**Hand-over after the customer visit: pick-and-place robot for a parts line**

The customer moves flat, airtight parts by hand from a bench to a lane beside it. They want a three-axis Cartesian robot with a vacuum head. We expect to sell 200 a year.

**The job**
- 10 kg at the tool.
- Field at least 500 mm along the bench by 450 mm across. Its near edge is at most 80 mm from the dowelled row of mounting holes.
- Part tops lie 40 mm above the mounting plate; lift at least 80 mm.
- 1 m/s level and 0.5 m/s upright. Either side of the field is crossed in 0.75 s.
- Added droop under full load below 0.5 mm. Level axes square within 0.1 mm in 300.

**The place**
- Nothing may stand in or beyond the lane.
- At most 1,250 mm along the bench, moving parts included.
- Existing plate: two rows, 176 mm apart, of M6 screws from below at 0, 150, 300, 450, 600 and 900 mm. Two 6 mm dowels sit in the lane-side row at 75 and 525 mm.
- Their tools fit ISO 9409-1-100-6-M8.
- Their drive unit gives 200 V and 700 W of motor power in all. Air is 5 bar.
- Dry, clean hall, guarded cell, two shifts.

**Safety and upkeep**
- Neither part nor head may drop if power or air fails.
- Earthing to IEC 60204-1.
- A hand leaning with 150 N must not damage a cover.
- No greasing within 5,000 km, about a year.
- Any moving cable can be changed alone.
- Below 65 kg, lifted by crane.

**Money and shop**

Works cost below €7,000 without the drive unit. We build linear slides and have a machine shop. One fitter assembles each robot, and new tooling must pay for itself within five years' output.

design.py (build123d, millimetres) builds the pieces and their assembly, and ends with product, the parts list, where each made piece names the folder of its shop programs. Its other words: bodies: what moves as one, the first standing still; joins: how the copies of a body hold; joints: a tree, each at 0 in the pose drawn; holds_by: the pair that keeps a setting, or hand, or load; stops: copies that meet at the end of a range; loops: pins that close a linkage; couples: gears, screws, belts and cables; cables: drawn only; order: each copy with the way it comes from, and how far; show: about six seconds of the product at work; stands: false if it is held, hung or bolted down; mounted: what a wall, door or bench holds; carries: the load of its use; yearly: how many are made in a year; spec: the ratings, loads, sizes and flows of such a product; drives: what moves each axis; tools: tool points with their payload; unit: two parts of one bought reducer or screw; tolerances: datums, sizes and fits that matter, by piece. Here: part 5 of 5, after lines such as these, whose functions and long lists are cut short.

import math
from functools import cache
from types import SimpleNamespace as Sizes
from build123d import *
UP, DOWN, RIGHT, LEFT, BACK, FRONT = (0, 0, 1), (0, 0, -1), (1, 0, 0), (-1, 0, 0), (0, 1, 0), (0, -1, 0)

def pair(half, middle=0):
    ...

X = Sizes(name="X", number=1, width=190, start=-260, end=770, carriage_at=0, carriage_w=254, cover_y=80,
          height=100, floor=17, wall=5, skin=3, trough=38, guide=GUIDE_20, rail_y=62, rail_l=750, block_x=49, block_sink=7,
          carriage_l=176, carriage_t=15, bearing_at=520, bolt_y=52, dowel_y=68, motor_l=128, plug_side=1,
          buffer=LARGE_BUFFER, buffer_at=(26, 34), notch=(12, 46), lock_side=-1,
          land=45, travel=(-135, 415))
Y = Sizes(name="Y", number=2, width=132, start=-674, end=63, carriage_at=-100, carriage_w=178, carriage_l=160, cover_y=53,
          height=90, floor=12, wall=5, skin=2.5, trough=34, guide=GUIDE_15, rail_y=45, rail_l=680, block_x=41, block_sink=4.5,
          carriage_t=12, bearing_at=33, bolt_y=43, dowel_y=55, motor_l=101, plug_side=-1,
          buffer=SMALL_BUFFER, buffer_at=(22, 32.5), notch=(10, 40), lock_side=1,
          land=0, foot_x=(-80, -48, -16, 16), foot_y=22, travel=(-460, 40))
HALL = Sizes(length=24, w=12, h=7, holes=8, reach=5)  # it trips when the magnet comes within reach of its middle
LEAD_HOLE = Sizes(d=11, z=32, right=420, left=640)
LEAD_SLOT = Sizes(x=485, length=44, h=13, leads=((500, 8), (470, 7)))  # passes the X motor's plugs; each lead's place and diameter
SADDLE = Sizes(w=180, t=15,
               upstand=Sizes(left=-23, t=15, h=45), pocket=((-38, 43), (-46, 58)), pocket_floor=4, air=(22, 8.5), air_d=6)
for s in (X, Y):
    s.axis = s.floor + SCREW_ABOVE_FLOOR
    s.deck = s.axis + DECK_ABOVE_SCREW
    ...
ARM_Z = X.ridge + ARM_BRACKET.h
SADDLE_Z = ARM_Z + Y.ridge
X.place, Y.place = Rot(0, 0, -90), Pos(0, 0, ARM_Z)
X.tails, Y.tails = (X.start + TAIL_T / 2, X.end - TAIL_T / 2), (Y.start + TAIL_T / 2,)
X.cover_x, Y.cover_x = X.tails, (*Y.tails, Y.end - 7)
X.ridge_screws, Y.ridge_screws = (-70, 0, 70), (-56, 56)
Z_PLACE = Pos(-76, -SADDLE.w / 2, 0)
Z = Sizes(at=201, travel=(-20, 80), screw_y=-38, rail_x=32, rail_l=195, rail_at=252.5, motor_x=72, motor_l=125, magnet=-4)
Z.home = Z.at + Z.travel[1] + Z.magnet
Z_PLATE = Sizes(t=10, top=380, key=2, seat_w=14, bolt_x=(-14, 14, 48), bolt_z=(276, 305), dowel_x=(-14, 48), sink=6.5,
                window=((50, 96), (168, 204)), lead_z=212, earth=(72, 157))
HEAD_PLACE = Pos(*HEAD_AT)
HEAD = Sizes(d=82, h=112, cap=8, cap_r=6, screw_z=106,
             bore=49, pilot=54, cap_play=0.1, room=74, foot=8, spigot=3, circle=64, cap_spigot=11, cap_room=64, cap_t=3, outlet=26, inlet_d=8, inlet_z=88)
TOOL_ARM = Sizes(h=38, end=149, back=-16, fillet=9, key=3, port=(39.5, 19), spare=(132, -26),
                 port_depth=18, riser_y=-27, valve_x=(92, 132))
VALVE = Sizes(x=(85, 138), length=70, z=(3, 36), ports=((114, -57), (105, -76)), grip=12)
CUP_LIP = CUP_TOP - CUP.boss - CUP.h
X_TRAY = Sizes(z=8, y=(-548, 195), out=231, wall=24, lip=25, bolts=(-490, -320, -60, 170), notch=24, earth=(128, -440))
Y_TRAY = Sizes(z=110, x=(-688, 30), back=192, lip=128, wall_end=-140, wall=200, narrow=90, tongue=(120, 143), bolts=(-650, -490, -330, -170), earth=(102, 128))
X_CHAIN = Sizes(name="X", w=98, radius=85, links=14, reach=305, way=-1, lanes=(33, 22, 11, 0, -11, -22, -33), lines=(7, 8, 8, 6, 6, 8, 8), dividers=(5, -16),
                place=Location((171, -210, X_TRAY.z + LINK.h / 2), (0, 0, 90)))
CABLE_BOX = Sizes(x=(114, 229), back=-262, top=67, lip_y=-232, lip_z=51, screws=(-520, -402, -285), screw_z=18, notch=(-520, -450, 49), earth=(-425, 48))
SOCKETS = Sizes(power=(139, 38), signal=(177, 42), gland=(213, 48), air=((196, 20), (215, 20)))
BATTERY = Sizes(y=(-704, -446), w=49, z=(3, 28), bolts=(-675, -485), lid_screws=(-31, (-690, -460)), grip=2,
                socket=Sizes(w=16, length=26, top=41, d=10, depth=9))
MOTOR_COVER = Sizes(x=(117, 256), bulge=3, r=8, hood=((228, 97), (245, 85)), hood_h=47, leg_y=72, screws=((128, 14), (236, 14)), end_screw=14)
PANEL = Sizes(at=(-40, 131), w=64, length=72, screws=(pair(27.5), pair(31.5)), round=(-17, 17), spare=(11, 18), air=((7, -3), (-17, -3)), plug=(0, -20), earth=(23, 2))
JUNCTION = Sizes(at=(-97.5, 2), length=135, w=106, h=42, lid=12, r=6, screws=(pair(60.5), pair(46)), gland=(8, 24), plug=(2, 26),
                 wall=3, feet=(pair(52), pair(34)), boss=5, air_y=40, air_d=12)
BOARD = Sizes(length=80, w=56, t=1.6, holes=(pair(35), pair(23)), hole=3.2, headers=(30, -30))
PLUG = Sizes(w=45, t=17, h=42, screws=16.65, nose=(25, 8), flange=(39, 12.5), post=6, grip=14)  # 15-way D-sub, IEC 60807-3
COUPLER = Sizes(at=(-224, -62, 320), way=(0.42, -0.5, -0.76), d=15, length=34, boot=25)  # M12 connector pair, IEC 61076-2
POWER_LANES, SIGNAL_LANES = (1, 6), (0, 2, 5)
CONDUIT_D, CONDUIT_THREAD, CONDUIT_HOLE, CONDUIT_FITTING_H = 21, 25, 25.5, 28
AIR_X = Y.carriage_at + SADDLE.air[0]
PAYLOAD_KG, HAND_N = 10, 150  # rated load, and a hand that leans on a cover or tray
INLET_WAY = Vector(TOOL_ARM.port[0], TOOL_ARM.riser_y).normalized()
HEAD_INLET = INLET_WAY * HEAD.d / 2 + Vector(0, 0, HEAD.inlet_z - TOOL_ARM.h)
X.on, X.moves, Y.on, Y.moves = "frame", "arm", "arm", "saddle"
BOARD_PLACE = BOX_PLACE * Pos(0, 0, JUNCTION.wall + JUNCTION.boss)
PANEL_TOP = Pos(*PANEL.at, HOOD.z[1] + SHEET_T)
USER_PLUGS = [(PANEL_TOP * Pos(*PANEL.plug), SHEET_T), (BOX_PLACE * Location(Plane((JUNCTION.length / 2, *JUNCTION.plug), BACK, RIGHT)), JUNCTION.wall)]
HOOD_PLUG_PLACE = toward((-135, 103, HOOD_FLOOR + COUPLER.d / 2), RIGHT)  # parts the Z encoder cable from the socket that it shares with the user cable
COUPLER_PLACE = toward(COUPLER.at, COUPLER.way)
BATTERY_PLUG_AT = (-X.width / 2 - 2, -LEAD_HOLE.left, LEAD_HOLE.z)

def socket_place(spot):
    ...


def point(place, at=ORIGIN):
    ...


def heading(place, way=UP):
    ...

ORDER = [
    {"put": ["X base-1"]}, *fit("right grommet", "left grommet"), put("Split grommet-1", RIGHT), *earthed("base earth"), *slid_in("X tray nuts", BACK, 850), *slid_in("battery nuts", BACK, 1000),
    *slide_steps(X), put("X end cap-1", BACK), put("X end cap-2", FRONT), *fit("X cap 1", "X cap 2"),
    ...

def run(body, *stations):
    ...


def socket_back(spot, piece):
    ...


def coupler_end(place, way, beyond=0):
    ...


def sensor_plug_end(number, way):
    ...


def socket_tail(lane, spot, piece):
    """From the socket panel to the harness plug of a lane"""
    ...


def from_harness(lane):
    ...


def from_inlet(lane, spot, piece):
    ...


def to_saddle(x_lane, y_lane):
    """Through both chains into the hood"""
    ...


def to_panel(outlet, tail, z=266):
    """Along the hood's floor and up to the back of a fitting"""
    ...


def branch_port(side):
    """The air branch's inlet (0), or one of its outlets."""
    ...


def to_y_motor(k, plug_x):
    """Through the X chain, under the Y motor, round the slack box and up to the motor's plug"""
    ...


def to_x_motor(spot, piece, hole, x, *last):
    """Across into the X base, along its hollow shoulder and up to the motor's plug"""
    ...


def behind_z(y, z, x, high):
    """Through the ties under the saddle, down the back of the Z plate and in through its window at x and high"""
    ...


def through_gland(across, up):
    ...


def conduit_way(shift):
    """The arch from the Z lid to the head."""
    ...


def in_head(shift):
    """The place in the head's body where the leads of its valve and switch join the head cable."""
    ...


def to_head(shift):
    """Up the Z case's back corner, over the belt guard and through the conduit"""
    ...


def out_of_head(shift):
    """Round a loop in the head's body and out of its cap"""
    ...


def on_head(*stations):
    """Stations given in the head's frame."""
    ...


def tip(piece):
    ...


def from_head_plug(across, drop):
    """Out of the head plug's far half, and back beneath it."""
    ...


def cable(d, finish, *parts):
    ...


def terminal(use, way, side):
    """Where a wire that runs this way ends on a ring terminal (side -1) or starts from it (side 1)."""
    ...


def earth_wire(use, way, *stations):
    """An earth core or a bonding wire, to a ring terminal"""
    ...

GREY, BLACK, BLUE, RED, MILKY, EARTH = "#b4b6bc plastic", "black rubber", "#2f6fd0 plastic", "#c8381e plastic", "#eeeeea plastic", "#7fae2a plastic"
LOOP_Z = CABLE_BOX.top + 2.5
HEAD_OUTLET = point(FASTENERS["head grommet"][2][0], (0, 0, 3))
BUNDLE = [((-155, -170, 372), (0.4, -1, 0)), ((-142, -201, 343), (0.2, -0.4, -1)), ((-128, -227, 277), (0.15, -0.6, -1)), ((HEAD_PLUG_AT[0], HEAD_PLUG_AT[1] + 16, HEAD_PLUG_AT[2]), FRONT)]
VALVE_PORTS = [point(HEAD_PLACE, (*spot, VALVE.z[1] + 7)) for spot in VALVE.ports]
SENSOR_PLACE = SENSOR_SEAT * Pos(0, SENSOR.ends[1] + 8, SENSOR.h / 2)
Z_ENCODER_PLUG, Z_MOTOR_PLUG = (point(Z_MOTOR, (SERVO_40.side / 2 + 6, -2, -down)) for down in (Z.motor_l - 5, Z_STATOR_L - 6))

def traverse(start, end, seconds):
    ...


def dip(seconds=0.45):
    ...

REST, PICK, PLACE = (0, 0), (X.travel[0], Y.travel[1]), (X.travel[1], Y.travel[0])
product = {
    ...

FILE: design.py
    "tools": [{"on": "Suction cup-1", "at": point(HEAD_PLACE, (0, 0, CUP_LIP)), "payload_kg": PAYLOAD_KG}],
    # Supply rails. The drive unit is a cabinet of its own. Its stop button, door switch and limit inputs stop all three motors under power (category 1, IEC 60204-1),
    # then drop the amplifiers' contactor and the brake's 24 V; without power a relay in each amplifier shorts its motor's windings and brakes it.
    #   200 V three-phase from its amplifiers, by the power socket (13 A a pin): X 2.8 A, 8.4 A peak; Y 1.6 A, 4.8 A peak; Z 0.9 A, 2.7 A peak; all on 0.75 mm2.
    #   24 V 0.3 A from its brake output, by the power socket and the Z power cable.
    #   5 V 0.5 A for the encoders and 24 V 0.5 A for sensors and valves, by the signal socket (3 A a pin).
    #   3.6 V 1 mA from the battery, by its plug and lead to the signal socket and on in each encoder cable.
    # X and Y motors: a power cable and an encoder cable each. Every cable that runs in a chain starts at a harness plug in the cable box.
    # Z motor and brake: the power cable to the hood's round socket, then the black cable, all on M12 power connectors that carry no signal.
    # Z encoder: its cable to a connector pair in the hood, a tail to the hood's D-sub, six cores of the grey loop, and the white lead from the junction box.
    # Home and limit sensors: those of X and of Y trip 2 mm past each end of travel; they and Z's home sensor reach the drive unit's inputs, Y and Z by their encoder cables.
    # Earth: from the power socket to the X tray and on to the cable box; in each power cable to the motor's case and to the X base, the motor tray or the Z plate;
    #   from the motor tray to the Y tray and the duct; from the hood's round socket to the panel and the hood tray.
    # Air, 5 bar: black inlet, both chains, branch, blue tube through the saddle and the junction box, ejector.
    # Vacuum: cup, compensator, manifold, non-return valve, tool arm, filter, ejector. Without 24 V the ejector runs on; without air the non-return valve keeps the grip.
    # Q1 on the board shuts the ejector and opens the release valve together. The vacuum switch must be made before the robot moves a part.
    # Valves, vacuum switch and work sensor: user cable, grey loop, board, head cable, and a lead each, inside the head's body or from the white plug.
    "cables": [
        cable(8, GREY, to_x_motor(SOCKETS.power, "Power socket", LEAD_SLOT.leads[0][0], 57, ((37, 48 - X.motor_at - X.motor_l, X.axis + 12), (-0.4, -1, 0)))),  # X power
        cable(7, GREY, to_x_motor(SOCKETS.signal, "Signal socket", LEAD_SLOT.leads[1][0], 67, ((67, 39 - X.motor_at - X.motor_l, X.axis + 12), FRONT),
                                  ((42, 14 - X.motor_at - X.motor_l, X.axis + 12), LEFT))),  # X encoder
        *(cable(X_CHAIN.lines[lane], GREY, socket_tail(lane, SOCKETS.power, "Power socket")) for lane in POWER_LANES),  # tails of the power socket
        *(cable(X_CHAIN.lines[lane], GREY, socket_tail(lane, SOCKETS.signal, "Signal socket")) for lane in SIGNAL_LANES),  # tails of the signal socket
        cable(7, GREY, to_y_motor(0, Y.motor_at + Y.motor_l - 14)),  # Y encoder
        cable(8, GREY, to_y_motor(1, Y.motor_at + Y.motor_l - 40)),  # Y power
        cable(8, GREY, from_harness(2), to_saddle(2, 0), run("saddle", ((-140, 117, 266), RIGHT)), to_panel((PANEL.plug[0] + 6, PANEL.plug[1]), 9.5)),  # user cable
        cable(6, MILKY, from_inlet(3, SOCKETS.air[0], "Black air union"), to_saddle(3, 1), branch_port(0)),  # air supply
        cable(6, MILKY, branch_port(1), to_panel(PANEL.air[0], 10)),  # its outlet for the user, shut while no tube is in it
        cable(6, RED, from_inlet(4, SOCKETS.air[1], "Red air union"), to_saddle(4, 3), run("saddle", ((-150, 145, 275), RIGHT)), to_panel(PANEL.air[1], 10, 274)),  # spare air
        cable(8, GREY, from_harness(5), to_saddle(5, 2), run("saddle", (coupler_end(HOOD_PLUG_PLACE, -1), RIGHT))),  # Z encoder
        cable(6, GREY, run("saddle", (coupler_end(HOOD_PLUG_PLACE, 1), RIGHT)), to_panel((PANEL.plug[0] - 6, PANEL.plug[1]), 9.5)),  # its tail on the shared socket
        cable(8, GREY, from_harness(6), to_saddle(6, 4), to_panel(PANEL.round, 9)),  # Z power and brake
        earth_wire("earth", BACK, socket_back(SOCKETS.power, "Power socket")),
        earth_wire("box earth", UP, terminal("earth", BACK, 1), ((X_TRAY.earth[0] - 8, CABLE_BOX.earth[0], 24), UP)),
        earth_wire("base earth", RIGHT, ((42, 40 - X.motor_at - X.motor_l, X.axis + 8), (1, 0, -0.4))),
        earth_wire("arm earth", RIGHT, ((Y.motor_at + Y.motor_l - 34, -42, ARM_Z + Y.axis + 8), (0, -0.8, -1))),
        earth_wire("Y tray earth", BACK, terminal("arm bond", BACK, 1), ((103, 66, 181), BACK), ((103, 106, 145), DOWN)),
        earth_wire("duct earth", BACK, terminal("Y tray earth", LEFT, 1), ((60, 134, 115), LEFT), ((22, 136, 118), (-1, 0.3, 0.3))),
        earth_wire("panel earth", FRONT, (point(PANEL_TOP, (PANEL.round[0] + 5, PANEL.round[1] + 3, -9)), DOWN), (point(PANEL_TOP, (8, 24, -24)), RIGHT)),
        earth_wire("saddle earth", LEFT, (point(PANEL_TOP, (PANEL.round[0], PANEL.round[1] + 6, -9)), (0, 1, -1))),
        earth_wire("Z earth", LEFT, (Z_MOTOR_PLUG, DOWN), ((26, -124, 245), DOWN), ((26, -123, 190), DOWN)),
        cable(11, "#b9bdc4 plastic", run("saddle", (point(USER_PLUGS[0][0], (0, 0, PLUG.h + 3)), UP), ((0, 104, 391), (1, 0.1, 0.15)), ((79, 86, 375), (1, -0.8, -0.6)),
                                         ((98, 45, 346), (-0.15, -1, -0.7)), ((62, 11, 317), (-1, -0.35, -0.3)), (point(USER_PLUGS[1][0], (0, 0, PLUG.h + 3)), LEFT))),  # grey loop
        cable(8, BLACK, run("saddle", (point(PANEL_TOP, (*PANEL.round, 35.5)), UP), ((-86, 101, 372), (-1, -0.95, 0.3)), ((-142, 65, 388), (-1, -0.45, 0.1)),
                            ((-202, 38, 390), (-1, -0.65, 0)), ((-243, -8, 381), (-0.35, -1, -0.45)),
                            (coupler_end(COUPLER_PLACE, -1, COUPLER.boot), COUPLER.way), (coupler_end(COUPLER_PLACE, -1), COUPLER.way))),  # Z motor cable
        *(cable(COUPLER.d - 2, BLACK, run("saddle", *((coupler_end(COUPLER_PLACE, way, beyond), Vector(COUPLER.way) * way) for beyond in (0, COUPLER.boot))))
          for way in (-1, 1)),  # the line plug's boots, drawn without their taper
        cable(8, BLACK, run("saddle", (coupler_end(COUPLER_PLACE, 1), COUPLER.way), (coupler_end(COUPLER_PLACE, 1, COUPLER.boot), COUPLER.way), ((-201, -86, 266), (0.1, 0.1, -1))), behind_z(-74, 238.8, -7, 177),
              run("saddle", ((23, -117, 205), UP), ((23, -117, 245), UP), (Z_MOTOR_PLUG, UP))),  # Z motor's own lead
        cable(4.5, MILKY, run("saddle", (point(USER_PLUGS[1][0], (6, 0, -11)), LEFT), *through_gland(0, 2.7), ((-246, -16, 309), (-0.5, -1, -0.2)),
                              ((-244, -60, 296), (0.6, -1, -0.3)), ((-208, -82, 266), (0.5, -0.1, -1))),
              behind_z(-80.5, 236, -8, 186), run("saddle", (Z_ENCODER_PLUG, UP))),  # Z encoder's lead
        cable(3, BLACK, run("saddle", (point(Z_PLACE, (0, -14, Z.home - HALL.length / 2)), DOWN), (point(Z_PLACE, (0, -13, Z_PLATE.lead_z + 14)), DOWN),
                            (point(Z_PLACE, (0, -5, Z_PLATE.lead_z)), (0, 1, -0.6)), (point(Z_PLACE, (2, 4, 194)), (0.3, 0, -1)),
                            ((-40, -87, 172), RIGHT), ((-12, -95, 171), (1, -1, 0)), (sensor_plug_end(2, -1), FRONT))),  # Z home sensor
        cable(3, BLACK, run("saddle", (sensor_plug_end(2, 1), FRONT), (Z_ENCODER_PLUG, UP))),  # its tail on the Z encoder's plug
        *(cable(3, BLACK, run(s.on, *((point(s.place, (x, y, s.floor + z)), heading(s.place, RIGHT)) for x, y, z in (
            (s.limit + HALL.length / 2, 0, 3), (s.limit + 50, 10, 1.6), (s.home - 50, 10, 1.6), (s.home - HALL.length / 2, 0, 3))))) for s in (X, Y)),  # limit sensors
        cable(3, BLACK, run("arm", ((Y.home + HALL.length / 2, 0, 191), RIGHT), ((20, -31.5, 192), RIGHT), ((35, -32, 192), RIGHT), ((66, -32, 192), RIGHT),
                            (sensor_plug_end(1, -1), RIGHT))),  # Y home and limit sensors
        cable(3, BLACK, run("arm", (sensor_plug_end(1, 1), RIGHT), ((Y.motor_at + Y.motor_l - 19, -38, ARM_Z + Y.axis + 6), UP))),  # their tail on the Y encoder's plug
        cable(4, BLACK, run("frame", ((0, -X.home - HALL.length / 2, 21), FRONT), ((34, -508, 22), FRONT), ((34, -610, 22), FRONT), ((34, -640, 48), (0, -0.7, 1)),
                            ((48, -657, 59), (1, -0.6, 0)), ((62, -662, 42), DOWN), ((76, -630, 14), BACK), ((76, -470, 14), BACK), ((72, -440, 26), BACK),
                            ((96, -LEAD_HOLE.right + 2, LEAD_HOLE.z), RIGHT), ((111, -404, 46), (0, 1, 1)), ((109, -385, 66), (0.4, 1, 0.6)), ((120, -357, LOOP_Z), BACK),
                            ((108, -326, 62), (-0.3, 0.3, -1)), ((109, -350, 40), FRONT), ((110, -450, 42), FRONT), ((120, -485, 38), (1, -0.8, 0)),
                            (socket_back(SOCKETS.signal, "Signal socket")[0], FRONT))),  # X home and limit sensors
        cable(4.5, BLACK, run("frame", (point(Pos(*BATTERY_PLUG_AT), (-BATTERY.socket.depth, 0, 0)), RIGHT), ((-85, -LEAD_HOLE.left, LEAD_HOLE.z), RIGHT),
                              ((-63, -LEAD_HOLE.left, 52), UP), ((-32, -636, 83), RIGHT), ((36, -632, 83), RIGHT), ((62, -629, 42), DOWN), ((52, -595, 11), BACK),
                              ((52, -460, 11), BACK), ((86, -LEAD_HOLE.right - 2, LEAD_HOLE.z), RIGHT), ((96, -LEAD_HOLE.right - 2, LEAD_HOLE.z), RIGHT),
                              ((110, -418, 48), (0, 0.4, 1)), ((117, -397, LOOP_Z), (0.7, 1, 0)), ((134, -358, LOOP_Z), BACK), ((116, -317, LOOP_Z), (-1, 0.7, 0)),
                              ((101, -312, 56), (-0.2, -0.3, -1)), ((99, -340, 45), FRONT), ((101, -440, 54), FRONT), ((107, -525, 62), FRONT), ((112, -552, 63), (1, -1, 0)), ((138, -560, 63), RIGHT),
                              ((176, -566, 63), (1, -0.5, 0)), ((202, -577, 56), (1, 0, -0.6)),
                              (point(socket_place(SOCKETS.gland), (0, 0, 14)), BACK), socket_back(SOCKETS.gland, "Battery gland"), ((196, -516, 46), LEFT),
                              (socket_back(SOCKETS.signal, "Signal socket")[0], FRONT))),  # battery lead
        cable(4, GREY, run("saddle", (point(USER_PLUGS[1][0], (-5, 0, -11)), LEFT), (point(BOARD_PLACE, (BOARD.headers[0], 0, BOARD.t)), DOWN))),  # socket to board, where it plugs on to a header
        cable(4.5, "#8e8f90 plastic", run("saddle", (point(BOARD_PLACE, (BOARD.headers[1], 0, BOARD.t)), UP), *through_gland(2.4, -1.3),
                                          ((-250, -13, 303), (-0.6, -1, -0.1)), ((-252, -58, 294), (0.5, -1, -0.2)), ((-208, -88, 270), (0.4, -0.1, -1))),
              behind_z(-80.5, 240.6, -2, 192), to_head(2.2)),  # head cable
        cable(4.5, "#8e8f90 plastic", in_head(2.2), out_of_head(2.2)),  # its cores for the ejector and the work sensor
        cable(4, BLUE, branch_port(-1), run("saddle", ((AIR_X, SADDLE.w / 2 + 6, SADDLE_Z + SADDLE.air[1]), FRONT), ((AIR_X, SADDLE.pocket[1][1], SADDLE_Z + SADDLE.air[1]), FRONT),
                                            ((AIR_X, JUNCTION.at[1] + JUNCTION.air_y, 293), UP), ((-98, 39, 313), LEFT), *through_gland(-2.5, -1.4),
                                            ((-242, -22, 296), (-0.4, -1, -0.2)), ((-236, -66, 286), (0.8, -1, -0.2)), ((-201, -93, 266), (0.3, 0, -1))),
              behind_z(-85, 240.5, 2, 198), to_head(-2.2), out_of_head(-2.2),
              run("head", ((-160, -164, 363), (0.4, -1, 0)), ((-149, -192, 337), (0.3, -0.6, -1)), ((-136, -227, 273), (0.1, -0.8, -1)),
                  ((-132, -255, 253), (0, -1, -0.3)), ((-116, -268, 249), RIGHT), ((-99, -250, 249), (0.4, 1, 0)), (VALVE_PORTS[1], DOWN))),  # air to the ejector
        cable(CONDUIT_D, "#2c2c2c plastic", conduit_way(0)),  # corrugated conduit, drawn smooth
        cable(10, BLACK, run("head", (HEAD_OUTLET, UP), *BUNDLE)),  # sleeved head cable
        *(cable(2.5, BLACK, in_head(2.2), run("head", (tip(piece), DOWN))) for piece in ("Release valve", "Vacuum switch")),  # their leads
        cable(3, BLACK, from_head_plug(-4, 18), run("head", (point(SENSOR_PLACE), heading(SENSOR_PLACE, FRONT)))),  # sensor lead
        *(cable(1.8, MILKY, from_head_plug(4 + k, 12), on_head(((VALVE.x[0], -101, 26 + k), RIGHT))) for k in pair(1)),  # valve leads
        cable(4, GREY, run("head", (VALVE_PORTS[0], UP), ((-100, -199, 239), LEFT), ((-122, -226, 221), (-0.1, -1, -0.6)), ((-138, -242, 207), (-1, 0, -0.5)),
                           (tip("Vacuum filter"), BACK))),  # vacuum to the filter
        cable(4, BLUE, run("head", (tip("Tube fitting"), UP)), on_head((INLET_WAY * 54 + Vector(0, 0, HEAD.inlet_z - 13), UP), (HEAD_INLET + Vector(0, 0, TOOL_ARM.h), -INLET_WAY)),
              run("head", (tip("Non-return valve"), DOWN))),  # vacuum into the head's body
    ],
    "order": ORDER,
    "tolerances": {"together": [["Y base", "Arm bracket"]]},
    "show": [*traverse(REST, PICK, 0.7), *dip(), *traverse(PICK, PLACE, 2), *dip(), *traverse(PLACE, REST, 1.6), {"move": {"Z": 0}, "seconds": 0.4}],
    "carries": [{"on": ["Cup plate-1"], "newtons": round(9.81 * PAYLOAD_KG)}],
    "stands": False,
    "mounted": ["X base-1"],  # by twelve M6 screws from below and two dowels, inside the cell's guard; the screws and the guard are the user's
    "spec": {"grams": 52000, "volts": 200, "watts": 700,
             "mates": [["Tool flange-1", "PCD 100"]],
             "loads": [{"on": copy, "newtons": HAND_N, "way": DOWN, "at": at} for copy, at in (
                 ("X cover-1", (0, -X.rail_at, X.height)), ("Y cover-1", (Y.rail_at, 0, ARM_Z + Y.height)),
                 ("Y tray-1", (Y_TRAY.x[0] + 20, Y_TRAY.back - 20, Y_TRAY.z)), ("Motor cover-1", (MOTOR_COVER.x[1] - 20, 0, ARM_Z + Y.height)))]},
}
